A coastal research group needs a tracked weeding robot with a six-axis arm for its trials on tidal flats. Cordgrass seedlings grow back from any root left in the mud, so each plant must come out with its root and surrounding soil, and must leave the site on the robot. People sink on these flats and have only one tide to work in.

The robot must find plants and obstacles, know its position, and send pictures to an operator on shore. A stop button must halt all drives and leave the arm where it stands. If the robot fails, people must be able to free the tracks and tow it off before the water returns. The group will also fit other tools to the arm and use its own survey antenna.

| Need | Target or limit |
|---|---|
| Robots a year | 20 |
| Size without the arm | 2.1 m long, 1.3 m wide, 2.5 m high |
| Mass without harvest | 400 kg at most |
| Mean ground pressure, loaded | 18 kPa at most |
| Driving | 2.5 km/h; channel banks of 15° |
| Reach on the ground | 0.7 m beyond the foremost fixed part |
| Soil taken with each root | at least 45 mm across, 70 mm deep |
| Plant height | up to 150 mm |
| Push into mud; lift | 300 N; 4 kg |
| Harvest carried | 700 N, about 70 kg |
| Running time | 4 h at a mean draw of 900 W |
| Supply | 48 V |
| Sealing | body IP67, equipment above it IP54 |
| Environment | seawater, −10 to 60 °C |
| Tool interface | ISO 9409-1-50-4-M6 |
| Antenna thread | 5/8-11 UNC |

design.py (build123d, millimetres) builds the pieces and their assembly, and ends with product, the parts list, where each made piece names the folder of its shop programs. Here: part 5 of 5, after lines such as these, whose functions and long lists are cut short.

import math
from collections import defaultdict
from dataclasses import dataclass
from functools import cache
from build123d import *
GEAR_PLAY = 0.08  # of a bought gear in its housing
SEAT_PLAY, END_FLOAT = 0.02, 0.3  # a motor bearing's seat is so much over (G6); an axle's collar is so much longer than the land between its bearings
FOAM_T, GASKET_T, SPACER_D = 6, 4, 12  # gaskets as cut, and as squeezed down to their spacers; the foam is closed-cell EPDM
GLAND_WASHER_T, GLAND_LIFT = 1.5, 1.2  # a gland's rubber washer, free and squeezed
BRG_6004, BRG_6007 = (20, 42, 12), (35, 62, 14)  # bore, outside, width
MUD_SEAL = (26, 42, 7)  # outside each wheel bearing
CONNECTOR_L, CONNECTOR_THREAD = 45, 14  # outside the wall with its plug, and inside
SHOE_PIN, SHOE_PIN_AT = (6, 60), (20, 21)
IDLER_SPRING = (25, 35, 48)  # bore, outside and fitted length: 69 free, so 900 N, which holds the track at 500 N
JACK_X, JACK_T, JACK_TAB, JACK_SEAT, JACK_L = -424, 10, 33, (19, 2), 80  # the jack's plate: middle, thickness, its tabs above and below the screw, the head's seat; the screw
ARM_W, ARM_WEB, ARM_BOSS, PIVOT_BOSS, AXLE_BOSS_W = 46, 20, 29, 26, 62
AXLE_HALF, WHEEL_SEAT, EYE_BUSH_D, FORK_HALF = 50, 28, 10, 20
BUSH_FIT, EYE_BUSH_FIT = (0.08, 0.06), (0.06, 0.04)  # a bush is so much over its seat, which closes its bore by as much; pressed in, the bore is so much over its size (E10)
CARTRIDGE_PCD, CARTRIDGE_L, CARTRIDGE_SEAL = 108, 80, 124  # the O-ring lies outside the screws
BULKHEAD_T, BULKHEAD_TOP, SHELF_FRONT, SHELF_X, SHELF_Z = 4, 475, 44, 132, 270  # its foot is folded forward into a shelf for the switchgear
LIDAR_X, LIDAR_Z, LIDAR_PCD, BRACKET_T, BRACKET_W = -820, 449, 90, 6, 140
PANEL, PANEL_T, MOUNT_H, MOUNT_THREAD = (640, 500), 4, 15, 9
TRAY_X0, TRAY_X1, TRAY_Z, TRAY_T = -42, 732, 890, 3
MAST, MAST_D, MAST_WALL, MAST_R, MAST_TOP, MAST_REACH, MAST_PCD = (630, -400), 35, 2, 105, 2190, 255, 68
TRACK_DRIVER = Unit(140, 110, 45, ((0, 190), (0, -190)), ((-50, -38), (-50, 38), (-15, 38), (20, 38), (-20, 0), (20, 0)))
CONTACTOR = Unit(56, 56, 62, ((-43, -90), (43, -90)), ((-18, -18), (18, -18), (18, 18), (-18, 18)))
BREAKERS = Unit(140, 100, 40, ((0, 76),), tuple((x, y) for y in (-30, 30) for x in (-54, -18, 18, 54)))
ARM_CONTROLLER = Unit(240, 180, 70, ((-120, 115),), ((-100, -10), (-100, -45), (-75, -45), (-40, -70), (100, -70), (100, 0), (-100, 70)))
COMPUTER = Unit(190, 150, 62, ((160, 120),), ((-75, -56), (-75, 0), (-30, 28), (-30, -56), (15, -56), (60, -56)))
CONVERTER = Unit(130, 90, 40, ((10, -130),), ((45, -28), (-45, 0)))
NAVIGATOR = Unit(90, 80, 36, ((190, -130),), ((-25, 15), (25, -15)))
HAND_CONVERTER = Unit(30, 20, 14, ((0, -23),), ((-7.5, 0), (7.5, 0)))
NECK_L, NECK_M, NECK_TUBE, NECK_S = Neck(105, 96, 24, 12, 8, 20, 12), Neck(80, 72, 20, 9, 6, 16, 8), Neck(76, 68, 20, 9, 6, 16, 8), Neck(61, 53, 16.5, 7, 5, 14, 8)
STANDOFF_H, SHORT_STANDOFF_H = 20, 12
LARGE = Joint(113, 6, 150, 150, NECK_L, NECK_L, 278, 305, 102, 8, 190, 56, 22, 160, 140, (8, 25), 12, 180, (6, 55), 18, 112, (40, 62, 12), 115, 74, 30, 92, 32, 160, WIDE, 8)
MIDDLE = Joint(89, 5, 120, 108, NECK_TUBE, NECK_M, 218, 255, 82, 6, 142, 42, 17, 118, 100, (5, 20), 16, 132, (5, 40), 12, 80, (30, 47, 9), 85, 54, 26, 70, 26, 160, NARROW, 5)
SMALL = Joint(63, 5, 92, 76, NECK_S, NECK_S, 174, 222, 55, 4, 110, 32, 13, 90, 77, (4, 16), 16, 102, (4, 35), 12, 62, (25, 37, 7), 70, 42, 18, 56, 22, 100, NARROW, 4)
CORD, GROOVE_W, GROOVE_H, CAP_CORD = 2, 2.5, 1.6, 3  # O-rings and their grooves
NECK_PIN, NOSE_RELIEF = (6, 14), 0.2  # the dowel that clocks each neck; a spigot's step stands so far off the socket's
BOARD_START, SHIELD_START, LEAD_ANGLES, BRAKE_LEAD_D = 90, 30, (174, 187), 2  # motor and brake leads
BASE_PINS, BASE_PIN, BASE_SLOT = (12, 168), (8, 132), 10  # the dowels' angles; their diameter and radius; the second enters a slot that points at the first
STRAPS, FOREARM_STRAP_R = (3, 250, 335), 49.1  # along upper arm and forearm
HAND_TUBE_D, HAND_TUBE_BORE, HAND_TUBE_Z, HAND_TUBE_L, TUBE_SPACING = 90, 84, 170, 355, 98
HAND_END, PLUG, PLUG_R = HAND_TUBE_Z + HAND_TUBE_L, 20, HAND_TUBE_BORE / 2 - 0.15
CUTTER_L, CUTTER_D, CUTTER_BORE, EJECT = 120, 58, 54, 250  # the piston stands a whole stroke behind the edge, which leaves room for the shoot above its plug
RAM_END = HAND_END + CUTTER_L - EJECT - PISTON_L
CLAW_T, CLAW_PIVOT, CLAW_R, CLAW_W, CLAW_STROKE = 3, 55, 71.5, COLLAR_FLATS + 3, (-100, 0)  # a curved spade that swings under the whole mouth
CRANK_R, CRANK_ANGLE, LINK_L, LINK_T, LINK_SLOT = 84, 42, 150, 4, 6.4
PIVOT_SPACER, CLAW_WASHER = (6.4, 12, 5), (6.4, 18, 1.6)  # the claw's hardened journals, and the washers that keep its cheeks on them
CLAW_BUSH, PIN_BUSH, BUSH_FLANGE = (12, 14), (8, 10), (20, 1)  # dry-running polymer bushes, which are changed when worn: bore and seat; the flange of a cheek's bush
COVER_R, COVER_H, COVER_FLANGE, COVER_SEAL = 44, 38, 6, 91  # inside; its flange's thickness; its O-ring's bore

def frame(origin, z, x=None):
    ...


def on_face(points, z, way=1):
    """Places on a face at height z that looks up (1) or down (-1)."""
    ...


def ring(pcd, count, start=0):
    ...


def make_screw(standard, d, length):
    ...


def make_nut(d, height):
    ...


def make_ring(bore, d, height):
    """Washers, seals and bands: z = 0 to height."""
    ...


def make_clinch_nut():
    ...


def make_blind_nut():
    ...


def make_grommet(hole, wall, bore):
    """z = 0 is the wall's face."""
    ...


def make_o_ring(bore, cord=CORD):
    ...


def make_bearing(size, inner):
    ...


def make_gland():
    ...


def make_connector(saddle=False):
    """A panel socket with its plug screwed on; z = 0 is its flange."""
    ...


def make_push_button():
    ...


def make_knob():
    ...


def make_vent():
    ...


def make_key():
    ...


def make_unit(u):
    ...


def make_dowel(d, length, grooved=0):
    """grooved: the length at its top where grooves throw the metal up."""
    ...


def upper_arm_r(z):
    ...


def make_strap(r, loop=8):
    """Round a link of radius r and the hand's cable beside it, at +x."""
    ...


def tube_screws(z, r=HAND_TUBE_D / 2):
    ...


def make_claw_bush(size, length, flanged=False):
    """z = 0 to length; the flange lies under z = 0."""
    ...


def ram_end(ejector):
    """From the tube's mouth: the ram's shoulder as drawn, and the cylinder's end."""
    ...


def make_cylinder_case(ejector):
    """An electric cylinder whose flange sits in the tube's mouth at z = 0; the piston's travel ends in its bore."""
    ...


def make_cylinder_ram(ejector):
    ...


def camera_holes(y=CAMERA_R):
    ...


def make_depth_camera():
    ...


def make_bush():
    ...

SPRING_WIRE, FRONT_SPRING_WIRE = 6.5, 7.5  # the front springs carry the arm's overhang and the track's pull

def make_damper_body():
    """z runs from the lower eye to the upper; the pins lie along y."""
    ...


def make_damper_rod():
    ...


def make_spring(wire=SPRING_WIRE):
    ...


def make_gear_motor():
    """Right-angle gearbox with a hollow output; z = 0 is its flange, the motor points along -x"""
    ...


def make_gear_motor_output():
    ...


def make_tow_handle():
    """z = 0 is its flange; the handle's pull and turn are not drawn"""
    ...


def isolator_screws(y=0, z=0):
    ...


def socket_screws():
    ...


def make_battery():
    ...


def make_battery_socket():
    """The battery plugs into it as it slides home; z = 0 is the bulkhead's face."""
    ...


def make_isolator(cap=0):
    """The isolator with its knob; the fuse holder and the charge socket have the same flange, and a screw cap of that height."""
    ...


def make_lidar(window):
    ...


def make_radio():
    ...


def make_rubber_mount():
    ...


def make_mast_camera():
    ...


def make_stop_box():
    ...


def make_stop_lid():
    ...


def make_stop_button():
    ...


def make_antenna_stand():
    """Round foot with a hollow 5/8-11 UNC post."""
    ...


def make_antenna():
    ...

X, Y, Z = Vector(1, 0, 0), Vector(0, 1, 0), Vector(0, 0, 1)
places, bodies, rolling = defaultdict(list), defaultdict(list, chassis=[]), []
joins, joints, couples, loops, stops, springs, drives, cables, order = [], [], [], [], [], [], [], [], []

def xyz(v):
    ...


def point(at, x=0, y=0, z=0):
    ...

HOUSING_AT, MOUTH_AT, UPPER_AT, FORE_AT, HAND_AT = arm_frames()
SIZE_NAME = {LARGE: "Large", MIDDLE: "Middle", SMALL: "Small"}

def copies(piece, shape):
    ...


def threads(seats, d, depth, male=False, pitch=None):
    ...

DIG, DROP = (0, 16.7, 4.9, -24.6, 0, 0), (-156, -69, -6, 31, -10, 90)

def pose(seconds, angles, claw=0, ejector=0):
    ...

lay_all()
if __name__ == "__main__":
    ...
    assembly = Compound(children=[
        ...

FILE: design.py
        *copies("Wheel bearing outer ring", make_bearing(BRG_6004, False)),  # Wheel bearing outer ring
        *copies("Wheel bearing inner ring", make_bearing(BRG_6004, True)),  # Wheel bearing inner ring
        *copies("Mud seal", make_ring(*MUD_SEAL)),  # Mud seal
        *copies("Sprocket bearing outer ring", make_bearing(BRG_6007, False)),  # Sprocket bearing outer ring
        *copies("Sprocket bearing inner ring", make_bearing(BRG_6007, True)),  # Sprocket bearing inner ring
        *copies("Pivot bush", make_bush()),  # Pivot bush
        *copies("Idler spring", make_ring(*IDLER_SPRING)),  # Idler spring
        *copies("Damper body", make_damper_body()),  # Damper body
        *copies("Damper rod", make_damper_rod()),  # Damper rod
        *copies("Damper spring", make_spring()),  # Damper spring
        *copies("Front damper body", make_damper_body()),  # Front damper body
        *copies("Front damper rod", make_damper_rod()),  # Front damper rod
        *copies("Front damper spring", make_spring(FRONT_SPRING_WIRE)),  # Front damper spring
        *copies("Fork bolt, thread lock", make_screw("ISO7380", 8, 2 * FORK_HALF)),  # Fork bolt, thread lock
        *copies("Eye bush", make_ring(8 + sum(EYE_BUSH_FIT), EYE_BUSH_D + EYE_BUSH_FIT[0], ARM_WEB)),  # Eye bush
        *copies("Cheek bush", make_claw_bush(CLAW_BUSH, CLAW_T, True)),  # Cheek bush
        *copies("Crank bush", make_claw_bush(CLAW_BUSH, LINK_T)),  # Crank bush
        *copies("Pin bush", make_claw_bush(PIN_BUSH, LINK_T)),  # Pin bush
        *copies("Beam washer", make_ring(13, 37, 3)),  # Beam washer
        *copies("Bonded seal", make_ring(8.7, 14, 1)),  # Bonded seal
        *copies("Gasket spacer", make_ring(6.4, SPACER_D, GASKET_T)),  # Gasket spacer
        *copies("Pivot spacer", make_ring(*PIVOT_SPACER)),  # Pivot spacer
        *copies("Gland washer", make_ring(16, 21, GLAND_WASHER_T)),  # Gland washer
        *copies("Connector washer", make_ring(25, 33, GLAND_WASHER_T)),  # Connector washer
        *copies("Clinch stud M6", make_dowel(6, 10)),  # Clinch stud M6
        *copies("Basket pin", make_dowel(6, 12)),  # Basket pin
        *copies("Basket knob", make_knob()),  # Basket knob
        *copies("Battery socket", make_battery_socket()),  # Battery socket
        *copies("Gear motor", make_gear_motor()),  # Gear motor
        *copies("Gear motor output", make_gear_motor_output()),  # Gear motor output
        *copies("Key", make_key()),  # Key
        *copies("Shaft seal", make_ring(BRG_6007[0], 47, 7)),  # Shaft seal
        *copies("Cartridge O-ring", make_o_ring(CARTRIDGE_SEAL)),  # Cartridge O-ring
        *copies("Junction O-ring", make_o_ring(COVER_SEAL, CAP_CORD)),  # Junction O-ring
        *copies("Pivot washer", make_ring(8.4, 24, 2)),  # Pivot washer
        *copies("Claw washer", make_ring(*CLAW_WASHER)),  # Claw washer
        *copies("Lock nut M6", make_nut(6, 7)),  # Lock nut M6
        *copies("Lock nut M8", make_nut(8, 9.2)),  # Lock nut M8
        *copies("Clinch nut M6", make_clinch_nut()),  # Clinch nut M6
        *copies("Cable gland", make_gland()),  # Cable gland
        *copies("Gland nut", make_nut(16, 8)),  # Gland nut
        *copies("Connector", make_connector()),  # Connector
        *copies("Hand connector", make_connector(True)),  # Hand connector
        *copies("Connector nut", make_nut(25, 5)),  # Connector nut
        *copies("Brake release button", make_push_button()),  # Brake release button
        *copies("Track brake handle", make_tow_handle()),  # Track brake handle
        *copies("Battery", make_battery()),  # Battery
        *copies("Battery isolator", make_isolator()),  # Battery isolator
        *copies("Charge socket", make_isolator(12)),  # Charge socket
        *copies("Track driver", make_unit(TRACK_DRIVER)),  # Track driver
        *copies("Contactor", make_unit(CONTACTOR)),  # Contactor
        *copies("Main fuse", make_isolator(24)),  # Main fuse
        *copies("Breaker block", make_unit(BREAKERS)),  # Breaker block
        *copies("Arm controller", make_unit(ARM_CONTROLLER)),  # Arm controller
        *copies("Vision computer", make_unit(COMPUTER)),  # Vision computer
        *copies("Converter", make_unit(CONVERTER)),  # Converter
        *copies("Hand converter", make_unit(HAND_CONVERTER)),  # Hand converter
        *copies("Navigation unit", make_unit(NAVIGATOR)),  # Navigation unit
        *copies("Rubber mount", make_rubber_mount()),  # Rubber mount
        *copies("Lidar", make_lidar(False)),  # Lidar
        *copies("Lidar window", make_lidar(True)),  # Lidar window
        *copies("Radio", make_radio()),  # Radio
        *copies("Mast camera", make_mast_camera()),  # Mast camera
        *copies("Depth camera", make_depth_camera()),  # Depth camera
        *copies("Stop button box", make_stop_box()),  # Stop button box
        *copies("Stop button lid", make_stop_lid()),  # Stop button lid
        *copies("Emergency stop button", make_stop_button()),  # Emergency stop button
        *copies("Antenna stand", make_antenna_stand()),  # Antenna stand
        *copies("Antenna", make_antenna()),  # Antenna
        *copies("Flange dowel", make_dowel(6, 16)),  # Flange dowel
        *copies("Neck dowel", make_dowel(*NECK_PIN)),  # Neck dowel
        *copies("Base dowel", make_dowel(BASE_PIN[0], 24)),  # Base dowel
        *copies("Shoe pin", make_dowel(*SHOE_PIN)),  # Shoe pin
        *copies("Claw pin", make_dowel(8, 30, 10)),  # Claw pin
        *copies("Ejector cylinder", make_cylinder_case(True)),  # Ejector cylinder
        *copies("Ejector ram", make_cylinder_ram(True)),  # Ejector ram
        *copies("Claw cylinder", make_cylinder_case(False)),  # Claw cylinder
        *copies("Claw ram", make_cylinder_ram(False)),  # Claw ram
        *copies("Breather vent", make_vent()),  # Breather vent
        *copies("Shoulder strap", make_strap(NECK_L.r)),  # Shoulder strap
        *copies("Upper arm strap", make_strap(upper_arm_r(STRAPS[1] - 3))),  # Upper arm strap
        *copies("Forearm strap", make_strap(FOREARM_STRAP_R, 12.5)),  # Forearm strap
        *copies("Blind clinch nut M6", make_blind_nut()),  # Blind clinch nut M6
        *copies("Bulkhead grommet", make_grommet(20, BULKHEAD_T, 12)),  # Bulkhead grommet
        *copies("Mast grommet", make_grommet(12, MAST_WALL + 0.5, 7)),  # Mast grommet
        *copies("Tray grommet", make_grommet(12, TRAY_T, 7)),  # Tray grommet
        *copies("Button screw M4x8, thread lock", make_screw("ISO7380", 4, 8)),  # Button screw M4x8, thread lock
        *copies("Button screw M4x10, thread lock", make_screw("ISO7380", 4, 10)),  # Button screw M4x10, thread lock
        *copies("Button screw M4x12, thread lock", make_screw("ISO7380", 4, 12)),  # Button screw M4x12, thread lock
        *copies("Button screw M4x12, nylon patch", make_screw("ISO7380", 4, 12)),  # Button screw M4x12, nylon patch
        *copies("Button screw M5x12, thread lock", make_screw("ISO7380", 5, 12)),  # Button screw M5x12, thread lock
        *copies("Button screw M5x16, thread lock", make_screw("ISO7380", 5, 16)),  # Button screw M5x16, thread lock
        *copies("Button screw M6x12", make_screw("ISO7380", 6, 12)),  # Button screw M6x12
        *copies("Button screw M6x12, thread lock", make_screw("ISO7380", 6, 12)),  # Button screw M6x12, thread lock
        *copies("Button screw M6x16", make_screw("ISO7380", 6, 16)),  # Button screw M6x16
        *copies("Button screw M6x16, thread lock", make_screw("ISO7380", 6, 16)),  # Button screw M6x16, thread lock
        *copies("Button screw M6x18, thread lock", make_screw("ISO7380", 6, 18)),  # Button screw M6x18, thread lock
        *copies("Button screw M6x20", make_screw("ISO7380", 6, 20)),  # Button screw M6x20
        *copies("Button screw M6x25", make_screw("ISO7380", 6, 25)),  # Button screw M6x25
        *copies("Button screw M6x65", make_screw("ISO7380", 6, 65)),  # Button screw M6x65
        *copies("Button screw M8x16, thread lock", make_screw("ISO7380", 8, 16)),  # Button screw M8x16, thread lock
        *copies("Cap screw M3x8", make_screw("ISO4762", 3, 8)),  # Cap screw M3x8
        *copies("Cap screw M4x16, class 12.9, thread lock", make_screw("ISO4762", 4, 16)),  # Cap screw M4x16, class 12.9, thread lock
        *copies("Cap screw M4x16, thread lock", make_screw("ISO4762", 4, 16)),  # Cap screw M4x16, thread lock
        *copies("Cap screw M4x20, thread lock", make_screw("ISO4762", 4, 20)),  # Cap screw M4x20, thread lock
        *copies("Cap screw M4x25, thread lock", make_screw("ISO4762", 4, 25)),  # Cap screw M4x25, thread lock
        *copies("Cap screw M4x35, class 12.9, thread lock", make_screw("ISO4762", 4, 35)),  # Cap screw M4x35, class 12.9, thread lock
        *copies("Cap screw M5x20, class 12.9, thread lock", make_screw("ISO4762", 5, 20)),  # Cap screw M5x20, class 12.9, thread lock
        *copies("Cap screw M5x40, class 12.9, thread lock", make_screw("ISO4762", 5, 40)),  # Cap screw M5x40, class 12.9, thread lock
        *copies("Cap screw M6x20, thread lock", make_screw("ISO4762", 6, 20)),  # Cap screw M6x20, thread lock
        *copies("Cap screw M6x25, thread lock", make_screw("ISO4762", 6, 25)),  # Cap screw M6x25, thread lock
        *copies("Cap screw M6x30, thread lock", make_screw("ISO4762", 6, 30)),  # Cap screw M6x30, thread lock
        *copies("Cap screw M6x55, class 12.9, thread lock", make_screw("ISO4762", 6, 55)),  # Cap screw M6x55, class 12.9, thread lock
        *copies("Cap screw M6x80, thread lock", make_screw("ISO4762", 6, 80)),  # Cap screw M6x80, thread lock
        *copies("Cap screw M8x20, thread lock", make_screw("ISO4762", 8, 20)),  # Cap screw M8x20, thread lock
        *copies("Cap screw M8x25, class 12.9, thread lock", make_screw("ISO4762", 8, 25)),  # Cap screw M8x25, class 12.9, thread lock
        *copies("Cap screw M8x25, thread lock", make_screw("ISO4762", 8, 25)),  # Cap screw M8x25, thread lock
        *copies("Cap screw M8x40, thread lock", make_screw("ISO4762", 8, 40)),  # Cap screw M8x40, thread lock
        *copies("Cap screw M8x45, thread lock", make_screw("ISO4762", 8, 45)),  # Cap screw M8x45, thread lock
        *copies("Cap screw M8x80", make_screw("ISO4762", 8, 80)),  # Cap screw M8x80
        *copies("Cap screw M10x25, thread lock", make_screw("ISO4762", 10, 25)),  # Cap screw M10x25, thread lock
        *copies("Cap screw M10x30, thread lock", make_screw("ISO4762", 10, 30)),  # Cap screw M10x30, thread lock
        *copies("Cap screw M12x90, thread lock", make_screw("ISO4762", 12, 90)),  # Cap screw M12x90, thread lock
        *copies("Countersunk screw M5x14, thread lock", make_screw("ISO10642", 5, 14)),  # Countersunk screw M5x14, thread lock
        *copies("Countersunk screw M6x16, thread lock", make_screw("ISO10642", 6, 16)),  # Countersunk screw M6x16, thread lock
        *copies("Countersunk screw M8x20, thread lock", make_screw("ISO10642", 8, 20)),  # Countersunk screw M8x20, thread lock
        *copies("Hexagon bolt M10x80, nylon patch", make_screw("ISO4017", 10, JACK_L)),  # Hexagon bolt M10x80, nylon patch
    ])

    product = {
        "name": "Tracked tidal-flat weeding robot with a six-axis arm",
        "yearly": 20,
        "pieces": {
            "Hull belly": {"folder": "hull_belly", "material": "aluminium 5052-H32", "finish": "#34353b paint"},
            "Hull side": {"folder": "hull_side", "material": "aluminium 5052-H32", "finish": "#34353b paint"},
            "Drive doubler": {"folder": "drive_doubler", "material": "aluminium 5052-H32", "finish": "#34353b paint"},
            "Hull stringer": {"folder": "hull_stringer", "material": "aluminium 5052-H32", "finish": "#34353b paint"},
            "Front tow eye": {"folder": "front_tow_eye", "material": "aluminium 5052-H32", "finish": "#34353b paint"},
            "Rear tow eye": {"folder": "rear_tow_eye", "material": "aluminium 5052-H32", "finish": "#34353b paint"},
            "Deck frame": {"folder": "deck_frame", "material": "aluminium 5052-H32", "finish": "#34353b paint"},
            "Bulkhead": {"folder": "bulkhead", "material": "aluminium 5052-H32", "finish": "#34353b paint"},
            "Battery rail": {"folder": "battery_rail", "material": "aluminium 5052-H32", "finish": "#34353b paint"},
            "Hatch frame": {"folder": "hatch_frame", "material": "aluminium 5052-H32", "finish": "#34353b paint"},
            "Hatch": {"folder": "hatch", "material": "aluminium 5052-H32", "finish": "#34353b paint"},
            "Deck lid": {"folder": "deck_lid", "material": "aluminium 5052-H32", "finish": "#34353b paint"},
            "Left fender": {"folder": "left_fender", "material": "aluminium 5052-H32", "finish": "#34353b paint"},
            "Right fender": {"folder": "right_fender", "material": "aluminium 5052-H32", "finish": "#34353b paint"},
            "Cross beam": {"folder": "cross_beam", "material": "aluminium 6061-T6", "finish": "#34353b paint"},
            "Deck gasket": {"folder": "deck_gasket", "material": "foam", "finish": "black rubber"},
            "Hatch gasket": {"folder": "hatch_gasket", "material": "foam", "finish": "black rubber"},
            "Box gasket": {"folder": "box_gasket", "material": "foam", "finish": "black rubber"},
            "Isolator gasket": {"folder": "isolator_gasket", "material": "foam", "finish": "black rubber"},
            "Lidar bracket": {"folder": "lidar_bracket", "material": "aluminium 5052-H32", "finish": "aluminium"},
            "Lidar gusset": {"folder": "lidar_gusset", "material": "aluminium 5052-H32", "finish": "aluminium"},
            "Frame plate": {"folder": "frame_plate", "material": "aluminium 6061-T6", "finish": "aluminium"},
            "Swing arm": {"folder": "swing_arm", "material": "aluminium 6061-T6", "finish": "aluminium"},
            "Front swing arm": {"folder": "front_swing_arm", "material": "aluminium 6061-T6", "finish": "aluminium"},
            "Bearing hub": {"folder": "bearing_hub", "material": "aluminium 6061-T6", "finish": "aluminium"},
            "Idler hub": {"folder": "idler_hub", "material": "aluminium 6061-T6", "finish": "aluminium"},
            "Idler shoe": {"folder": "idler_shoe", "material": "acetal (POM)", "finish": "white plastic"},
            "Road wheel": {"folder": "road_wheel", "material": "aluminium 6061-T6", "finish": "aluminium"},
            "Idler": {"folder": "idler", "material": "aluminium 6061-T6", "finish": "aluminium"},
            "Roller": {"folder": "roller", "material": "aluminium 6061-T6", "finish": "aluminium"},
            "Frame spacer": {"folder": "frame_spacer", "material": "aluminium 6061-T6", "finish": "aluminium"},
            "Bearing cartridge": {"folder": "bearing_cartridge", "material": "aluminium 6061-T6", "finish": "aluminium"},
            "Tray post": {"folder": "tray_post", "material": "aluminium 6061-T6", "finish": "aluminium"},
            "Mast foot": {"folder": "mast_foot", "material": "aluminium 6061-T6", "finish": "aluminium"},
            "Tool flange": {"folder": "tool_flange", "material": "aluminium 6061-T6", "finish": "aluminium"},
            "Tool adapter": {"folder": "tool_adapter", "material": "aluminium 6061-T6", "finish": "aluminium"},
            "Axle": {"folder": "axle", "material": "stainless steel 316", "finish": "stainless steel"},
            "Pivot pin": {"folder": "pivot_pin", "material": "stainless steel 316", "finish": "stainless steel"},
            "Jack nut": {"folder": "jack_nut", "material": "phosphor bronze", "finish": "bronze"},
            "Jack plate": {"folder": "jack_plate", "material": "aluminium 6061-T6", "finish": "aluminium"},
            "Sprocket shaft": {"folder": "sprocket_shaft", "material": "stainless steel 316", "finish": "stainless steel"},
            "Sprocket hub": {"folder": "sprocket_hub", "material": "stainless steel 316", "finish": "stainless steel"},
            "Hand rod": {"folder": "hand_rod", "material": "stainless steel 316", "finish": "stainless steel"},
            "Shaft end cap": {"folder": "shaft_end_cap", "material": "stainless steel 316", "finish": "stainless steel"},
            "Claw": {"folder": "claw", "material": "stainless steel 316", "finish": "stainless steel"},
            "Claw cheek": {"folder": "claw_cheek", "material": "stainless steel 316", "finish": "stainless steel"},
            "Claw lug": {"folder": "claw_lug", "material": "stainless steel 316", "finish": "stainless steel"},
            "Claw link": {"folder": "claw_link", "material": "stainless steel 316", "finish": "stainless steel"},
            "Cutter": {"folder": "cutter", "material": "stainless steel 420", "finish": "stainless steel"},
            "Sprocket": {"folder": "sprocket", "material": "structural steel S355", "finish": "#26262a paint"},
            "Box front": {"folder": "box_front", "material": "aluminium 5052-H32", "finish": "#f6c90e paint"},
            "Box rear": {"folder": "box_rear", "material": "aluminium 5052-H32", "finish": "#f6c90e paint"},
            "Box floor": {"folder": "box_floor", "material": "aluminium 5052-H32", "finish": "#f6c90e paint"},
            "Box rim": {"folder": "box_rim", "material": "aluminium 5052-H32", "finish": "#f6c90e paint"},
            "Box lid": {"folder": "box_lid", "material": "aluminium 5052-H32", "finish": "#f6c90e paint"},
            "Box foot": {"folder": "box_foot", "material": "aluminium 5052-H32", "finish": "#f6c90e paint"},
            "Tray": {"folder": "tray", "material": "aluminium 5052-H32", "finish": "#f6c90e paint"},
            "Mast pad": {"folder": "mast_pad", "material": "aluminium 5052-H32", "finish": "#f6c90e paint"},
            "Tray front": {"folder": "tray_front", "material": "aluminium 5052-H32", "finish": "#f6c90e paint"},
            "Tray rear": {"folder": "tray_rear", "material": "aluminium 5052-H32", "finish": "#f6c90e paint"},
            "Basket": {"folder": "basket", "material": "aluminium 5052-H32", "finish": "#f6c90e paint"},
            "Basket end": {"folder": "basket_end", "material": "aluminium 5052-H32", "finish": "#f6c90e paint"},
            "Antenna bracket": {"folder": "antenna_bracket", "material": "aluminium 5052-H32", "finish": "#f6c90e paint"},
            "Electronics plate": {"folder": "electronics_plate", "material": "aluminium 5052-H32", "finish": "aluminium"},
            "Camera plate": {"folder": "camera_plate", "material": "aluminium 5052-H32", "finish": "aluminium"},
            "Junction plate": {"folder": "junction_plate", "material": "aluminium 6061-T6", "finish": "aluminium"},
            "Junction cover": {"folder": "junction_cover", "material": "PA12", "finish": "#f4f4f2 paint"},
            "Lead bracket": {"folder": "lead_bracket", "material": "aluminium 5052-H32", "finish": "aluminium"},
            "Large lead bracket": {"folder": "large_lead_bracket", "material": "aluminium 5052-H32", "finish": "aluminium"},
            "Main board": {"folder": "main_board", "material": "FR4", "finish": "green plastic"},
            "Drive board": {"folder": "drive_board", "material": "FR4", "finish": "green plastic"},
            "Large drive board": {"folder": "large_drive_board", "material": "FR4", "finish": "green plastic"},
            "Mast": {"folder": "mast", "material": "aluminium 6061-T4", "finish": "aluminium"},
            "Camera hood": {"folder": "camera_hood", "material": "PA12", "finish": "#4a4a50 paint"},
            "Base plate": {"folder": "base_plate", "material": "aluminium 6061-T6", "finish": "#55575e paint"},
            "Arm base": {"folder": "arm_base", "material": "aluminium A356", "finish": "#f4f4f2 paint"},
            "Upper arm": {"folder": "upper_arm", "material": "aluminium A356", "finish": "#f4f4f2 paint"},
            "Forearm": {"folder": "forearm", "material": "aluminium A356", "finish": "#f4f4f2 paint"},
            "Clamp plate": {"folder": "clamp_plate", "material": "aluminium 6061-T6", "finish": "#1e1e22 paint"},
            "Hand tube": {"folder": "hand_tube", "material": "aluminium 6061-T6", "finish": "#1e1e22 paint"},
            "Core liner": {"folder": "core_liner", "material": "PVC", "finish": "grey plastic"},
            "Claw head": {"folder": "claw_head", "material": "aluminium 6061-T6", "finish": "#1e1e22 paint"},
            "Crosshead": {"folder": "crosshead", "material": "acetal (POM)", "finish": "black plastic"},
            "Ejector piston": {"folder": "ejector_piston", "material": "aluminium 6061-T6", "finish": "aluminium"},
            "Large housing": {"folder": "large_housing", "material": "aluminium A356", "finish": "#f4f4f2 paint"},
            "Large cap": {"folder": "large_cap", "material": "PA12", "finish": "#f4f4f2 paint"},
            "Large output flange": {"folder": "large_output_flange", "material": "aluminium 6061-T6", "finish": "aluminium"},
            "Large motor case": {"folder": "large_motor_case", "material": "aluminium 6061-T6", "finish": "aluminium"},
            "Large end shield": {"folder": "large_end_shield", "material": "aluminium 6061-T6", "finish": "aluminium"},
            "Large cable tube": {"folder": "large_cable_tube", "material": "aluminium 6061-T6", "finish": "aluminium"},
            "Large rotor shaft": {"folder": "large_rotor_shaft", "material": "alloy steel 42CrMo4", "finish": "steel"},
            "Large flexspline ring": {"bought": "strain wave reducer SHG-45-160-2SH, size 45, 160:1, with crossed-roller bearing", "finish": "steel", "material": "steel", "grams": 2900},
            "Large gear output": {"bought": "strain wave reducer SHG-45-160-2SH, size 45, 160:1, with crossed-roller bearing", "finish": "steel", "material": "steel", "grams": 2700, "threads": threads(on_face(ring(LARGE.out_pcd, LARGE.out_count), LARGE.gear_face, -1), LARGE.out_screw[0], 2.5 * LARGE.out_screw[0])},
            "Large wave generator": {"bought": "strain wave reducer SHG-45-160-2SH, size 45, 160:1, with crossed-roller bearing", "finish": "steel", "material": "steel", "grams": 1200},
            "Large stator": {"bought": "frameless servo motor 115 x 30, 48 V, 5.4 N m, wound for 26 A", "finish": "copper", "material": "steel", "grams": 950},
            "Large rotor": {"bought": "frameless servo motor 115 x 30, 48 V, 5.4 N m, wound for 26 A", "finish": "blackened steel", "material": "steel", "grams": 330},
            "Large motor bearing outer ring": {"bought": "ball bearing 61908-2RS 40x62x12", "finish": "steel", "material": "steel", "grams": 75},
            "Large motor bearing inner ring": {"bought": "ball bearing 61908-2RS 40x62x12", "finish": "steel", "material": "steel", "grams": 37},
            "Large brake": {"bought": "spring-applied brake 48 V, 8 N m", "finish": "blackened steel", "material": "steel", "grams": 900, "threads": threads(on_face(ring(LARGE.brake_pcd, 3, SHIELD_START), LARGE.shield_z), 4, 10)},
            "Large brake disc": {"bought": "spring-applied brake 48 V, 8 N m", "finish": "steel", "material": "steel", "grams": 150},
            "Large seal": {"bought": "stretch-fit face seal with a lip for a 204 seat, EPDM", "finish": "black rubber", "material": "rubber EPDM"},
            "Large cap O-ring": {"bought": "ORING 216x3"},
            "Large gear O-ring": {"bought": "ORING 161x2"},
            "Large output O-ring": {"bought": "ORING 116x2"},
            "Large neck O-ring": {"bought": "ORING 187x2"},
            "Large wave spring": {"bought": "bearing preload wave spring for a 62 bore, 4 high when free, 300 N", "finish": "blackened steel", "material": "spring steel", "grams": 2.3, "flexible": True},
            "Large tube lining": {"bought": "PTFE sleeving 21x22, cut to length", "finish": "white plastic", "material": "PTFE"},
            "Middle housing": {"folder": "middle_housing", "material": "aluminium A356", "finish": "#f4f4f2 paint"},
            "Middle cap": {"folder": "middle_cap", "material": "PA12", "finish": "#f4f4f2 paint"},
            "Middle output flange": {"folder": "middle_output_flange", "material": "aluminium 6061-T6", "finish": "aluminium"},
            "Middle motor case": {"folder": "middle_motor_case", "material": "aluminium 6061-T6", "finish": "aluminium"},
            "Middle end shield": {"folder": "middle_end_shield", "material": "aluminium 6061-T6", "finish": "aluminium"},
            "Middle cable tube": {"folder": "middle_cable_tube", "material": "aluminium 6061-T6", "finish": "aluminium"},
            "Middle rotor shaft": {"folder": "middle_rotor_shaft", "material": "alloy steel 42CrMo4", "finish": "steel"},
            "Middle flexspline ring": {"bought": "strain wave reducer SHG-32-160-2SH, size 32, 160:1, with crossed-roller bearing", "finish": "steel", "material": "steel", "grams": 1300},
            "Middle gear output": {"bought": "strain wave reducer SHG-32-160-2SH, size 32, 160:1, with crossed-roller bearing", "finish": "steel", "material": "steel", "grams": 1200, "threads": threads(on_face(ring(MIDDLE.out_pcd, MIDDLE.out_count), MIDDLE.gear_face, -1), MIDDLE.out_screw[0], 2.5 * MIDDLE.out_screw[0])},
            "Middle wave generator": {"bought": "strain wave reducer SHG-32-160-2SH, size 32, 160:1, with crossed-roller bearing", "finish": "steel", "material": "steel", "grams": 470},
            "Middle stator": {"bought": "frameless servo motor 85 x 26, 48 V, 2.5 N m, wound for 16 A", "finish": "copper", "material": "steel", "grams": 510},
            "Middle rotor": {"bought": "frameless servo motor 85 x 26, 48 V, 2.5 N m, wound for 16 A", "finish": "blackened steel", "material": "steel", "grams": 160},
            "Middle motor bearing outer ring": {"bought": "ball bearing 61906-2RS 30x47x9", "finish": "steel", "material": "steel", "grams": 33},
            "Middle motor bearing inner ring": {"bought": "ball bearing 61906-2RS 30x47x9", "finish": "steel", "material": "steel", "grams": 16},
            "Middle brake": {"bought": "spring-applied brake 48 V, 3 N m", "finish": "blackened steel", "material": "steel", "grams": 380, "threads": threads(on_face(ring(MIDDLE.brake_pcd, 3, SHIELD_START), MIDDLE.shield_z), 4, 10)},
            "Middle brake disc": {"bought": "spring-applied brake 48 V, 3 N m", "finish": "steel", "material": "steel", "grams": 70},
            "Middle seal": {"bought": "stretch-fit face seal with a lip for a 154 seat, EPDM", "finish": "black rubber", "material": "rubber EPDM"},
            "Middle cap O-ring": {"bought": "ORING 168x3"},
            "Middle gear O-ring": {"bought": "ORING 119x2"},
            "Middle output O-ring": {"bought": "ORING 84x2"},
            "Middle neck O-ring": {"bought": "ORING 131x2"},
            "Elbow neck O-ring": {"bought": "ORING 139x2"},
            "Middle wave spring": {"bought": "bearing preload wave spring for a 47 bore, 3.5 high when free, 200 N", "finish": "blackened steel", "material": "spring steel", "grams": 1.3, "flexible": True},
            "Middle tube lining": {"bought": "PTFE sleeving 12x13, cut to length", "finish": "white plastic", "material": "PTFE"},
            "Small housing": {"folder": "small_housing", "material": "aluminium A356", "finish": "#f4f4f2 paint"},
            "Small cap": {"folder": "small_cap", "material": "PA12", "finish": "#f4f4f2 paint"},
            "Small output flange": {"folder": "small_output_flange", "material": "aluminium 6061-T6", "finish": "aluminium"},
            "Small motor case": {"folder": "small_motor_case", "material": "aluminium 6061-T6", "finish": "aluminium"},
            "Small end shield": {"folder": "small_end_shield", "material": "aluminium 6061-T6", "finish": "aluminium"},
            "Small cable tube": {"folder": "small_cable_tube", "material": "aluminium 6061-T6", "finish": "aluminium"},
            "Small rotor shaft": {"folder": "small_rotor_shaft", "material": "alloy steel 42CrMo4", "finish": "steel"},
            "Small flexspline ring": {"bought": "strain wave reducer SHG-25-100-2SH, size 25, 100:1, with crossed-roller bearing", "finish": "steel", "material": "steel", "grams": 570},
            "Small gear output": {"bought": "strain wave reducer SHG-25-100-2SH, size 25, 100:1, with crossed-roller bearing", "finish": "steel", "material": "steel", "grams": 520, "threads": threads(on_face(ring(SMALL.out_pcd, SMALL.out_count), SMALL.gear_face, -1), SMALL.out_screw[0], 2.5 * SMALL.out_screw[0])},
            "Small wave generator": {"bought": "strain wave reducer SHG-25-100-2SH, size 25, 100:1, with crossed-roller bearing", "finish": "steel", "material": "steel", "grams": 220},
            "Small stator": {"bought": "frameless servo motor 70 x 18, 48 V, 1.1 N m, wound for 7 A", "finish": "copper", "material": "steel", "grams": 270},
            "Small rotor": {"bought": "frameless servo motor 70 x 18, 48 V, 1.1 N m, wound for 7 A", "finish": "blackened steel", "material": "steel", "grams": 70},
            "Small motor bearing outer ring": {"bought": "BEARING 6805"},
            "Small motor bearing inner ring": {"bought": "BEARING 6805"},
            "Small brake": {"bought": "spring-applied brake 48 V, 1.5 N m", "finish": "blackened steel", "material": "steel", "grams": 200, "threads": threads(on_face(ring(SMALL.brake_pcd, 3, SHIELD_START), SMALL.shield_z), 4, 10)},
            "Small brake disc": {"bought": "spring-applied brake 48 V, 1.5 N m", "finish": "steel", "material": "steel", "grams": 40},
            "Small seal": {"bought": "stretch-fit face seal with a lip for a 116 seat, EPDM", "finish": "black rubber", "material": "rubber EPDM"},
            "Small cap O-ring": {"bought": "ORING 116x3"},
            "Small gear O-ring": {"bought": "ORING 91x2"},
            "Small output O-ring": {"bought": "ORING 66x2"},
            "Small neck O-ring": {"bought": "ORING 101x2"},
            "Small wave spring": {"bought": "bearing preload wave spring for a 37 bore, 3 high when free, 120 N", "finish": "blackened steel", "material": "spring steel", "grams": 0.7, "flexible": True},
            "Small tube lining": {"bought": "PTFE sleeving 12x13, cut to length", "finish": "white plastic", "material": "PTFE"},
            "Motor encoder ring": {"bought": "magnetic nonius ring 54 mm on a hub, absolute over one turn", "finish": "blackened steel", "material": "aluminium", "grams": 45},
            "Output encoder ring": {"bought": "magnetic nonius ring 38 mm on a hub, absolute over one turn", "finish": "blackened steel", "material": "aluminium", "grams": 20},
            "Encoder read head": {"bought": "dual read head for nonius rings 54 and 38 mm, 19 bit, SPI, 3.3 V, gap 0.5", "finish": "green plastic", "material": "FR4", "grams": 20},
            "Tube bearing outer ring": {"bought": "ball bearing 6702-2RS 15x21x4", "finish": "steel", "material": "steel", "grams": 2},
            "Tube bearing inner ring": {"bought": "ball bearing 6702-2RS 15x21x4", "finish": "steel", "material": "steel", "grams": 1.3},
            "Large motor encoder ring": {"bought": "magnetic nonius ring 68 mm on a hub, absolute over one turn", "finish": "blackened steel", "material": "aluminium", "grams": 60},
            "Large output encoder ring": {"bought": "magnetic nonius ring 52 mm on a hub, absolute over one turn", "finish": "blackened steel", "material": "aluminium", "grams": 30},
            "Large encoder read head": {"bought": "dual read head for nonius rings 68 and 52 mm, 19 bit, SPI, 3.3 V, gap 0.5", "finish": "green plastic", "material": "FR4", "grams": 30},
            "Large tube bearing outer ring": {"bought": "ball bearing 6705-2RS 25x32x4", "finish": "steel", "material": "steel", "grams": 4.5},
            "Large tube bearing inner ring": {"bought": "ball bearing 6705-2RS 25x32x4", "finish": "steel", "material": "steel", "grams": 2.5},
            "Standoff": {"bought": "hexagon standoff M3x20, male and female", "finish": "brass", "material": "brass", "grams": 4, "threads": threads(on_face([(0, 0)], STANDOFF_H), 3, 8) + threads([Location()], 3, 5, True)},
            "Short standoff": {"bought": "hexagon standoff M3x12, male and female", "finish": "brass", "material": "brass", "grams": 2.5, "threads": threads(on_face([(0, 0)], SHORT_STANDOFF_H), 3, 8) + threads([Location()], 3, 6, True)},
            "Lead grip": {"bought": "split strain-relief bush for a 13 hole and two leads, EPDM", "finish": "black rubber", "material": "rubber EPDM"},
            "Large lead grip": {"bought": "split strain-relief bush for a 22 hole and two leads, EPDM", "finish": "black rubber", "material": "rubber EPDM"},
            "Tube plug": {"bought": "sealing plug with a collar for a 13 hole, EPDM", "finish": "black rubber", "material": "rubber EPDM"},
            "Track": {"bought": "rubber track 180 x 60 x 52, steel cord, with guide lugs", "finish": "#2a2523 rubber", "material": "rubber NR", "grams": 12000},
            "Wheel bearing outer ring": {"bought": "ball bearing 6004-2RS C3 20x42x12", "finish": "stainless steel", "material": "stainless steel 420", "grams": 45},
            "Wheel bearing inner ring": {"bought": "ball bearing 6004-2RS C3 20x42x12", "finish": "stainless steel", "material": "stainless steel 420", "grams": 24},
            "Mud seal": {"bought": "cassette shaft seal 26x42x7, NBR", "finish": "black rubber", "material": "rubber NBR", "grams": 12},
            "Sprocket bearing outer ring": {"bought": "ball bearing 6007-2RS C3 35x62x14", "finish": "stainless steel", "material": "stainless steel 420", "grams": 100},
            "Sprocket bearing inner ring": {"bought": "ball bearing 6007-2RS C3 35x62x14", "finish": "stainless steel", "material": "stainless steel 420", "grams": 55},
            "Pivot bush": {"bought": "flanged polymer bush 20x23x17, bore E10 once pressed in", "finish": "#c9c29a plastic", "material": "acetal (POM)", "grams": 4},
            "Idler spring": {"bought": "compression spring, wire 5, 35 outside, 69 free, 43 N/mm, ground ends, epoxy-coated", "finish": "black paint", "material": "spring steel", "grams": 105},
            "Damper body": {"bought": "coil-over oil damper 168 mm, 32 mm stroke, with bump rubber, spring 40 N/mm, 118 free, 2 mm preload", "finish": "black paint", "material": "aluminium", "grams": 165},
            "Damper rod": {"bought": "coil-over oil damper 168 mm, 32 mm stroke, with bump rubber, spring 40 N/mm, 118 free, 2 mm preload", "finish": "stainless steel", "material": "stainless steel 316", "grams": 130, "threads": threads([frame((0, -ARM_WEB / 2 - 0.2, 0), Y)], 8, FORK_HALF - ARM_WEB / 2 - 0.2)},
            "Damper spring": {"bought": "coil-over oil damper 168 mm, 32 mm stroke, with bump rubber, spring 40 N/mm, 118 free, 2 mm preload", "finish": "black paint", "material": "spring steel", "grams": 300},
            "Front damper body": {"bought": "coil-over oil damper 168 mm, 32 mm stroke, with bump rubber, spring 80 N/mm, 118 free, 2 mm preload", "finish": "black paint", "material": "aluminium", "grams": 165},
            "Front damper rod": {"bought": "coil-over oil damper 168 mm, 32 mm stroke, with bump rubber, spring 80 N/mm, 118 free, 2 mm preload", "finish": "stainless steel", "material": "stainless steel 316", "grams": 130, "threads": threads([frame((0, -ARM_WEB / 2 - 0.2, 0), Y)], 8, FORK_HALF - ARM_WEB / 2 - 0.2)},
            "Front damper spring": {"bought": "coil-over oil damper 168 mm, 32 mm stroke, with bump rubber, spring 80 N/mm, 118 free, 2 mm preload", "finish": "black paint", "material": "spring steel", "grams": 380},
            "Fork bolt, thread lock": {"bought": "button head bolt M8 x 40 with 30 of plain shank", "finish": "stainless steel", "material": "stainless steel 316", "threads": threads([Pos(0, 0, -30)], 8, 10, True)},
            "Eye bush": {"bought": "fibre-filled polymer bush 8x10x20, bore E10 once pressed in", "finish": "#c9c29a plastic", "material": "PA6-GF30", "grams": 1},
            "Cheek bush": {"bought": "flanged fibre-filled polymer bush 12x14x4", "finish": "#c9c29a plastic", "material": "PA6-GF30"},
            "Crank bush": {"bought": "fibre-filled polymer bush 12x14x4", "finish": "#c9c29a plastic", "material": "PA6-GF30"},
            "Pin bush": {"bought": "fibre-filled polymer bush 8x10x4", "finish": "#c9c29a plastic", "material": "PA6-GF30"},
            "Beam washer": {"bought": "large washer ISO 7093 M12", "finish": "stainless steel", "material": "stainless steel 316", "grams": 22},
            "Bonded seal": {"bought": "bonded seal 8.7x14x1 for M8, stainless with an NBR lip", "finish": "stainless steel", "material": "stainless steel 316", "grams": 1},
            "Gasket spacer": {"bought": "spacer 6.4x12x4", "finish": "stainless steel", "material": "stainless steel 316"},
            "Pivot spacer": {"bought": "hardened and ground spacer 6.4x12x5, 52 HRC", "finish": "stainless steel", "material": "stainless steel 420"},
            "Gland washer": {"bought": "sealing washer for an M16 gland, EPDM", "finish": "black rubber", "material": "rubber EPDM"},
            "Connector washer": {"bought": "sealing washer for an M25 connector, EPDM", "finish": "black rubber", "material": "rubber EPDM"},
            "Clinch stud M6": {"bought": "STUD M6x10", "finish": "stainless steel", "material": "stainless steel 316"},
            "Basket pin": {"bought": "self-clinching pilot pin 6x12", "finish": "stainless steel", "material": "stainless steel 316"},
            "Basket knob": {"bought": "star knob 40 with a long collar and an M6x12 stainless stud", "finish": "black plastic", "material": "PA6", "grams": 35, "threads": threads([Location()], 6, 12, True)},
            "Battery socket": {"bought": "floating drawer connector, two poles of 150 A, two charge poles and four signal pins", "finish": "black plastic", "material": "PBT-GF30", "grams": 260, "threads": threads(on_face(socket_screws(), 0, -1), 5, 12)},
            "Gear motor": {"bought": "right-angle gear motor, brushless 48 V 1.2 kW 3000 rpm, 45:1 bevel-planetary gearbox, with encoder and 8 N m brake with hand release lever", "finish": "#3d4d66 paint", "material": "aluminium", "grams": 9200, "threads": threads(on_face(ring(CARTRIDGE_PCD, 6), 0), 8, 18)},
            "Gear motor output": {"bought": "right-angle gear motor, brushless 48 V 1.2 kW 3000 rpm, 45:1 bevel-planetary gearbox, with encoder and 8 N m brake with hand release lever", "finish": "steel", "material": "steel", "grams": 1000},
            "Key": {"bought": "parallel key DIN 6885 A 8x7x56", "finish": "stainless steel", "material": "stainless steel 316", "grams": 24},
            "Shaft seal": {"bought": "cassette shaft seal 35x47x7, FKM", "finish": "black rubber", "material": "rubber FKM", "grams": 16},
            "Cartridge O-ring": {"bought": "ORING 124x2"},
            "Junction O-ring": {"bought": "ORING 91x3"},
            "Pivot washer": {"bought": "large washer ISO 7093 M8", "finish": "stainless steel", "material": "stainless steel 316", "grams": 6},
            "Claw washer": {"bought": "large washer ISO 7093 M6", "finish": "stainless steel", "material": "stainless steel 316", "grams": 3},
            "Lock nut M6": {"bought": "ISO7040 M6", "finish": "stainless steel", "material": "stainless steel 316"},
            "Lock nut M8": {"bought": "ISO7040 M8", "finish": "stainless steel", "material": "stainless steel 316"},
            "Clinch nut M6": {"bought": "CLINCH M6", "finish": "stainless steel", "material": "stainless steel 316"},
            "Cable gland": {"bought": "GLAND M16"},
            "Gland nut": {"bought": "ISO4035 M16x1.5", "finish": "stainless steel", "material": "stainless steel 316"},
            "Connector": {"bought": "keyed circular connector M25, panel socket with plug, 2 x 60 A and 10 signal pins, IP67", "finish": "black paint", "material": "aluminium", "grams": 90, "threads": threads([Location()], 25, CONNECTOR_THREAD, True)},
            "Hand connector": {"bought": "keyed hybrid connector M25, panel socket and plug with saddle clamp, 4 x 8 A and a shielded data insert, IP67", "finish": "black paint", "material": "aluminium", "grams": 100, "threads": threads([Location()], 25, CONNECTOR_THREAD, True)},
            "Connector nut": {"bought": "lock nut M25x1.5 for a connector", "finish": "chrome", "material": "brass", "grams": 10, "threads": threads(on_face([(0, 0)], 5), 25, 5)},
            "Brake release button": {"bought": "guarded push button M16, hold to run, 48 V 3 A, IP67", "finish": "stainless steel", "material": "stainless steel 316", "grams": 20, "threads": threads([Location()], 16, 14, True)},
            "Track brake handle": {"bought": "turn-to-lock T-handle with Bowden cable, sealed bulkhead fitting M16x1.5, IP67", "finish": "#c0281e plastic", "material": "stainless steel 316", "grams": 130, "threads": threads([Location()], 16, 16, True)},
            "Battery": {"bought": "LiFePO4 battery 48 V 80 Ah, 3840 Wh, with BMS on CAN, protection, thermistor, two handles and a tether", "finish": "#2b4f8c paint", "material": "steel", "grams": 32000},
            "Battery isolator": {"bought": "battery isolator switch 48 V 150 A, IP67", "finish": "#c0281e plastic", "material": "PA6", "grams": 220, "threads": threads(on_face(isolator_screws(), 0), 5, 12)},
            "Charge socket": {"bought": "charge socket 58 V 40 A with pilot pin and screw cap, IP67", "finish": "black plastic", "material": "PA6", "grams": 150, "threads": threads(on_face(isolator_screws(), 0), 5, 12)},
            "Track driver": {"bought": "brushless motor driver 48 V 60 A peak, CAN, with brake output", "finish": "aluminium", "material": "aluminium", "grams": 800},
            "Contactor": {"bought": "DC contactor 48 V 150 A, 24 V coil, with precharge and mirror contact", "finish": "black plastic", "material": "aluminium", "grams": 400},
            "Main fuse": {"bought": "panel fuse holder with screw cap and 125 A 58 V fuse, IP67", "finish": "black plastic", "material": "PA6", "grams": 200, "threads": threads(on_face(isolator_screws(), 0), 5, 12)},
            "Breaker block": {"bought": "block of self-resetting circuit breakers 58 V with return bar: 2 x 50 A and 30 A switched, 10 A unswitched", "finish": "black plastic", "material": "aluminium", "grams": 450},
            "Arm controller": {"bought": "arm motion controller 24 V 30 W, CAN and Ethernet, with 48 V 60 A peak output and braking chopper", "finish": "aluminium", "material": "aluminium", "grams": 2400},
            "Vision computer": {"bought": "fanless vision computer 24 V 40 W", "finish": "black paint", "material": "aluminium", "grams": 1600},
            "Converter": {"bought": "DC converter 48 V to 24 V, 15 A", "finish": "aluminium", "material": "aluminium", "grams": 600},
            "Hand converter": {"bought": "potted DC converter 24 V to 5 V, 2 A", "finish": "black plastic", "material": "aluminium", "grams": 30},
            "Navigation unit": {"bought": "satellite receiver with inertial sensor 24 V 4 W", "finish": "#b02a20 paint", "material": "aluminium", "grams": 260},
            "Rubber mount": {"bought": "rubber mount 25x15, M6 female and male", "finish": "black rubber", "material": "rubber NR", "grams": 24, "threads": threads([Pos(0, 0, MOUNT_H + 13)], 6, 13, True) + threads(on_face([(0, 0)], 0, -1), 6, MOUNT_THREAD)},

            "Lidar": {"bought": "lidar scanner, 16 lines, 270 degrees, 24 V 10 W, IP67", "finish": "#e6e8e6 paint", "material": "aluminium", "grams": 1100, "threads": threads(on_face(ring(LIDAR_PCD, 4, 45), 0, -1), 6, 14)},
            "Lidar window": {"bought": "lidar scanner, 16 lines, 270 degrees, 24 V 10 W, IP67", "finish": "#12141c plastic", "material": "PC", "grams": 100},
            "Radio": {"bought": "outdoor radio link with built-in antenna, 3 km, 24 V 8 W", "finish": "#e8eaee plastic", "material": "ASA", "grams": 700},
            "Mast camera": {"bought": "outdoor camera with lens, 24 V 3 W, IP67", "finish": "#a9a9ae paint", "material": "aluminium", "grams": 220, "threads": threads(on_face([(-14, -19), (-14, 19)], 0), 4, 10)},
            "Depth camera": {"bought": "depth camera 124 x 29 x 26, 5 V 3.5 W, IP65", "finish": "aluminium", "material": "aluminium", "grams": 120, "threads": threads(on_face(camera_holes(0), 0, -1), 4, 7)},
            "Stop button box": {"bought": "emergency stop button in its box, two break contacts, IP66", "finish": "#3c3a3e plastic", "material": "PC", "grams": 180},
            "Stop button lid": {"bought": "emergency stop button in its box, two break contacts, IP66", "finish": "#e0b414 plastic", "material": "PC", "grams": 80},
            "Emergency stop button": {"bought": "emergency stop button in its box, two break contacts, IP66", "finish": "#d0261e plastic", "material": "PC", "grams": 40},
            "Antenna stand": {"bought": "antenna stand with 5/8-11 UNC stud", "finish": "chrome", "material": "aluminium", "grams": 650, "threads": threads(on_face(ring(70, 3), 0, -1), 6, 16) + threads([Pos(0, 0, 128)], 15.9, 16, True, 2.31)},
            "Antenna": {"bought": "satellite dome antenna, 5/8-11 UNC", "finish": "#dcdcd2 plastic", "material": "ASA", "grams": 900, "threads": threads(on_face([(0, 0)], 0, -1), 15.9, 20, False, 2.31)},
            "Flange dowel": {"bought": "ISO2338 6x16", "finish": "stainless steel", "material": "stainless steel 316"},
            "Neck dowel": {"bought": "ISO2338 6x14", "finish": "stainless steel", "material": "stainless steel 316"},
            "Base dowel": {"bought": "ISO2338 8x24", "finish": "stainless steel", "material": "stainless steel 316"},
            "Shoe pin": {"bought": "ISO2338 6x60", "finish": "stainless steel", "material": "stainless steel 316"},
            "Claw pin": {"bought": "grooved pin ISO 8745 8x30", "finish": "stainless steel", "material": "stainless steel 316"},
            "Ejector cylinder": {"bought": "electric cylinder 24 V 400 N, 250 mm stroke, IP66, self-locking lead screw, with driver, encoder and M12 plug", "finish": "#26262a paint", "material": "aluminium", "grams": 1100, "threads": threads(tube_screws(PLUG / 2, PLUG_R), 5, 11.9)},
            "Ejector ram": {"bought": "electric cylinder 24 V 400 N, 250 mm stroke, IP66, self-locking lead screw, with driver, encoder and M12 plug", "finish": "stainless steel", "material": "stainless steel 316", "grams": 330, "threads": threads([Pos(0, 0, RAM_END - HAND_TUBE_Z + 13)], 8, 13, True)},
            "Claw cylinder": {"bought": "electric cylinder 24 V 400 N, 100 mm stroke, IP66, self-locking lead screw, with driver, encoder and M12 plug, motor in line", "finish": "#26262a paint", "material": "aluminium", "grams": 800, "threads": threads(tube_screws(PLUG / 2, PLUG_R), 5, 11.9)},
            "Claw ram": {"bought": "electric cylinder 24 V 400 N, 100 mm stroke, IP66, self-locking lead screw, with driver, encoder and M12 plug, motor in line", "finish": "stainless steel", "material": "stainless steel 316", "grams": 200, "threads": threads([Pos(0, 0, ram_end(False)[0] + 13)], 8, 13, True)},
            "Breather vent": {"bought": "membrane breather vent M16x1.5, IP67", "finish": "black plastic", "material": "PA6", "grams": 5, "threads": threads([Location()], 16, 11, True)},
            "Shoulder strap": {"bought": "cable tie 6 mm, UV-stable", "finish": "black plastic", "material": "PA6", "grams": 5, "flexible": True},
            "Upper arm strap": {"bought": "cable tie 6 mm, UV-stable", "finish": "white plastic", "material": "PA6", "grams": 5, "flexible": True},
            "Forearm strap": {"bought": "cable tie 6 mm, UV-stable", "finish": "white plastic", "material": "PA6", "grams": 5, "flexible": True},
            "Blind clinch nut M6": {"bought": "closed-end self-clinching nut M6", "finish": "stainless steel", "material": "stainless steel 316", "threads": threads([frame((0, 0, -0.9), (0, 0, -1))], 6, 10.9)},
            "Bulkhead grommet": {"bought": "rubber grommet for a 20 hole, EPDM", "finish": "black rubber", "material": "rubber EPDM", "grams": 3},
            "Mast grommet": {"bought": "rubber grommet for a 12 hole, EPDM", "finish": "black rubber", "material": "rubber EPDM", "grams": 1},
            "Tray grommet": {"bought": "rubber grommet for a 12 hole in 3 mm, EPDM", "finish": "black rubber", "material": "rubber EPDM", "grams": 1},
            "Button screw M4x8, thread lock": {"bought": "ISO7380 M4x8", "finish": "stainless steel", "material": "stainless steel 316"},
            "Button screw M4x10, thread lock": {"bought": "ISO7380 M4x10", "finish": "stainless steel", "material": "stainless steel 316"},
            "Button screw M4x12, thread lock": {"bought": "ISO7380 M4x12", "finish": "stainless steel", "material": "stainless steel 316"},
            "Button screw M4x12, nylon patch": {"bought": "ISO7380 M4x12", "finish": "stainless steel", "material": "stainless steel 316"},
            "Button screw M5x12, thread lock": {"bought": "ISO7380 M5x12", "finish": "stainless steel", "material": "stainless steel 316"},
            "Button screw M5x16, thread lock": {"bought": "ISO7380 M5x16", "finish": "stainless steel", "material": "stainless steel 316"},
            "Button screw M6x12": {"bought": "ISO7380 M6x12", "finish": "stainless steel", "material": "stainless steel 316"},
            "Button screw M6x12, thread lock": {"bought": "ISO7380 M6x12", "finish": "stainless steel", "material": "stainless steel 316"},
            "Button screw M6x16": {"bought": "ISO7380 M6x16", "finish": "stainless steel", "material": "stainless steel 316"},
            "Button screw M6x16, thread lock": {"bought": "ISO7380 M6x16", "finish": "stainless steel", "material": "stainless steel 316"},
            "Button screw M6x18, thread lock": {"bought": "ISO7380 M6x18", "finish": "stainless steel", "material": "stainless steel 316"},
            "Button screw M6x20": {"bought": "ISO7380 M6x20", "finish": "stainless steel", "material": "stainless steel 316"},
            "Button screw M6x25": {"bought": "ISO7380 M6x25", "finish": "stainless steel", "material": "stainless steel 316"},
            "Button screw M6x65": {"bought": "ISO7380 M6x65", "finish": "stainless steel", "material": "stainless steel 316"},
            "Button screw M8x16, thread lock": {"bought": "ISO7380 M8x16", "finish": "stainless steel", "material": "stainless steel 316"},
            "Cap screw M3x8": {"bought": "ISO4762 M3x8", "finish": "stainless steel", "material": "stainless steel 316"},
            "Cap screw M4x16, class 12.9, thread lock": {"bought": "ISO4762 M4x16", "finish": "blackened steel", "material": "alloy steel 42CrMo4"},
            "Cap screw M4x16, thread lock": {"bought": "ISO4762 M4x16", "finish": "stainless steel", "material": "stainless steel 316"},
            "Cap screw M4x20, thread lock": {"bought": "ISO4762 M4x20", "finish": "stainless steel", "material": "stainless steel 316"},
            "Cap screw M4x25, thread lock": {"bought": "ISO4762 M4x25", "finish": "stainless steel", "material": "stainless steel 316"},
            "Cap screw M4x35, class 12.9, thread lock": {"bought": "ISO4762 M4x35", "finish": "blackened steel", "material": "alloy steel 42CrMo4"},
            "Cap screw M5x20, class 12.9, thread lock": {"bought": "ISO4762 M5x20", "finish": "blackened steel", "material": "alloy steel 42CrMo4"},
            "Cap screw M5x40, class 12.9, thread lock": {"bought": "ISO4762 M5x40", "finish": "blackened steel", "material": "alloy steel 42CrMo4"},
            "Cap screw M6x20, thread lock": {"bought": "ISO4762 M6x20", "finish": "stainless steel", "material": "stainless steel 316"},
            "Cap screw M6x25, thread lock": {"bought": "ISO4762 M6x25", "finish": "stainless steel", "material": "stainless steel 316"},
            "Cap screw M6x30, thread lock": {"bought": "ISO4762 M6x30", "finish": "stainless steel", "material": "stainless steel 316"},
            "Cap screw M6x55, class 12.9, thread lock": {"bought": "ISO4762 M6x55", "finish": "blackened steel", "material": "alloy steel 42CrMo4"},
            "Cap screw M6x80, thread lock": {"bought": "ISO4762 M6x80", "finish": "stainless steel", "material": "stainless steel 316"},
            "Cap screw M8x20, thread lock": {"bought": "ISO4762 M8x20", "finish": "stainless steel", "material": "stainless steel 316"},
            "Cap screw M8x25, class 12.9, thread lock": {"bought": "ISO4762 M8x25", "finish": "blackened steel", "material": "alloy steel 42CrMo4"},
            "Cap screw M8x25, thread lock": {"bought": "ISO4762 M8x25", "finish": "stainless steel", "material": "stainless steel 316"},
            "Cap screw M8x40, thread lock": {"bought": "ISO4762 M8x40", "finish": "stainless steel", "material": "stainless steel 316"},
            "Cap screw M8x45, thread lock": {"bought": "ISO4762 M8x45", "finish": "stainless steel", "material": "stainless steel 316"},
            "Cap screw M8x80": {"bought": "ISO4762 M8x80", "finish": "stainless steel", "material": "stainless steel 316"},
            "Cap screw M10x25, thread lock": {"bought": "ISO4762 M10x25", "finish": "stainless steel", "material": "stainless steel 316"},
            "Cap screw M10x30, thread lock": {"bought": "ISO4762 M10x30", "finish": "stainless steel", "material": "stainless steel 316"},
            "Cap screw M12x90, thread lock": {"bought": "ISO4762 M12x90", "finish": "stainless steel", "material": "stainless steel 316"},
            "Countersunk screw M5x14, thread lock": {"bought": "ISO10642 M5x14", "finish": "stainless steel", "material": "stainless steel 316"},
            "Countersunk screw M6x16, thread lock": {"bought": "ISO10642 M6x16", "finish": "stainless steel", "material": "stainless steel 316"},
            "Countersunk screw M8x20, thread lock": {"bought": "ISO10642 M8x20", "finish": "stainless steel", "material": "stainless steel 316"},
            "Hexagon bolt M10x80, nylon patch": {"bought": "ISO4017 M10x80", "finish": "stainless steel", "material": "stainless steel 316"},
        },
        "bodies": bodies, "joins": joins, "joints": joints, "couples": couples, "loops": loops, "stops": stops, "springs": springs, "drives": drives, "order": order,
        # Battery rail: 48 V, from the pack's socket through the 125 A main fuse and the isolator on the rear wall to two contactors in series, by red 25 mm2 leads; a black one returns from the breaker block's bar.
        #   The charge socket reaches the pack's charge poles by 2 x 6 mm2 and a pilot core: the BMS switches them, up to 40 A, and bars driving meanwhile. A 4 mm cable puts the BMS on the CAN bus.
        # Drive rail: 48 V after the contactors, to the breaker block; every brake closes when this rail drops. The breakers reset when the isolator is opened.
        #   Each track driver (50 A breaker, 10 mm2, 60 A peak) feeds its gear motor's phases and brake by the 10 mm cable and reads its encoder by the 5 mm one.
        #   Without power, a handle on the rear wall holds each track's brake open by a Bowden cable, so that the robot can be towed.
        #   The 16 mm feed, plugged at deck and box, has 2 x 6 mm2 for this rail (30 A breaker), 2 x 1 mm2 for the next, the tracks' CAN bus, and the contactors' coils and mirror contacts.
        #   The arm controller holds the arm's draw to 30 A, and 60 A for two seconds, which is J1 or J2 at peak torque and full speed. The 14 mm arm cable is plugged at box and base.
        #   The 9 mm trunk (a twisted pair of 6 mm2 ETFE cores, XT60, 30 A lasting) runs to the boards of J1 and J2. The 6 mm pair (2.5 mm2 ETFE, XT30, 15 A lasting) starts behind the 15 A 58 V blade fuse
        #   on J2's board, which passes the 30 A to which J3 to J6 are held for half a second, and runs from board to board.
        #   Beside them runs the 4 mm bus with CAN, return and the release line; J6's board ends it with its jumper.
        #   Each drive board has the bridge for its motor, the output for its brake (2 mm lead) and the socket for its encoder's read head, which gives rotor and output angles at switch-on.
        #   Motors, rated and peak rms: J1, J2 26 and 49 A (8 mm lead, 3 x 4 mm2); J3 16 and 28 A (5 mm, 3 x 1.5 mm2); wrist 7 and 18 A (4 mm, 3 x 0.75 mm2); all ETFE.
        #   A joint moves only while its board is live, so the arm controller keeps the turn count of J4 and J6; with the hand on, it holds the wrist within the slack of the conduit's loop.
        # Unswitched rail: 48 V from the first contactor's inlet through a 10 A breaker, the feed and the arm controller's terminals to the converter.
        #   While the brake release button is held, the release line gives this rail to the drive boards' logic and brakes, but not to their bridges: the chosen axis can be moved without drive power.
        # Control rail: 24 V, 15 A, from the converter to the main board, whose fused outputs feed computer, navigation unit and arm controller.
        #   The stop button's two contacts, one in the plus and one in the return, each drop a force-guided relay, and each relay drops one contactor; the board reads both relays and both mirror contacts back.
        #   Lidar, radio and mast camera have power and Ethernet from the computer; the antenna's coaxial cable ends at the navigation unit.
        # Hand rail: 24 V through both relays in series and a 5 A fuse, so that the stop button cuts both cylinders too; their screws then hold.
        #   The 14 mm conduit on the arm, plugged at the box and at the hand's junction box, carries it with CAN; a 5 mm lead runs on to each cylinder.
        # Camera rail: 5 V, 2 A, from the converter in the junction box. It has its 24 V from the computer, beside the depth camera's link in the conduit, so that a stop leaves the camera on.
        "cables": cables,
        "rolls": {"along": [-1, 0, 0], "wheels": rolling},  # it is the tracks that lie on the ground, and these wheels run on them
        "tools": [{"on": "Cutter-1", "at": xyz(point(HAND_AT, CUTTER_BORE / 2, 0, HAND_END + CUTTER_L)), "payload_kg": 4}],  # the arm's 10 kg, less the hand
        "tolerances": {f"{size} {piece}": {"general": "ISO 2768-mK", "features": [{"at": [d / 2, 0, z], "size": fit}]} for j, size in SIZE_NAME.items()  # the seats that centre gear and motor
                       for piece, d, z, fit in (("housing", j.gear_d + GEAR_PLAY, j.gear_end - 3, "H7"), ("motor case", j.register - SEAT_PLAY, j.gear_end - 0.8, "h7"))},
        "digs": ["Cutter-1", *bodies["claw"], *bodies["claw link"], *bodies["hand"][-6:]],
        "carries": [{"on": ["Basket-1"], "newtons": 700}],
        "show": [pose(1.2, (0, 0, 0, 0, 0, 0), CLAW_STROKE[0]),  # drive up to the seedling
                 pose(0.8, DIG, CLAW_STROKE[0]),  # push the cutter 80 mm into the mud, over the seedling
                 pose(0.6, (*DIG[:5], 30)),  # shut the claw under the root and twist the plug free
                 pose(0.7, (0, -20, 0, 17, 0, 30)),  # pull
                 pose(0.9, (-60, -69, -6, 31, 0, 90)),
                 pose(1.2, DROP),  # over the basket
                 pose(0.4, DROP, CLAW_STROKE[0]),  # open the claw
                 pose(0.6, DROP, CLAW_STROKE[0], EJECT)],
        "spec": {"grams": 300000,
                 "volts": 48, "watts": 900, "run_hours": 4, "ip": 54,  # the hull is IP67
                 "loads": [{"on": "Cutter-1", "newtons": 300, "way": [0, 0, 1]}],  # the push into the mud
                 "use": "vehicle, outdoor, wet", "celsius": [-10, 60], "mates": [["Tool flange-1", "PCD 50"], ["Arm base-1", "PCD 250"]]},
    }
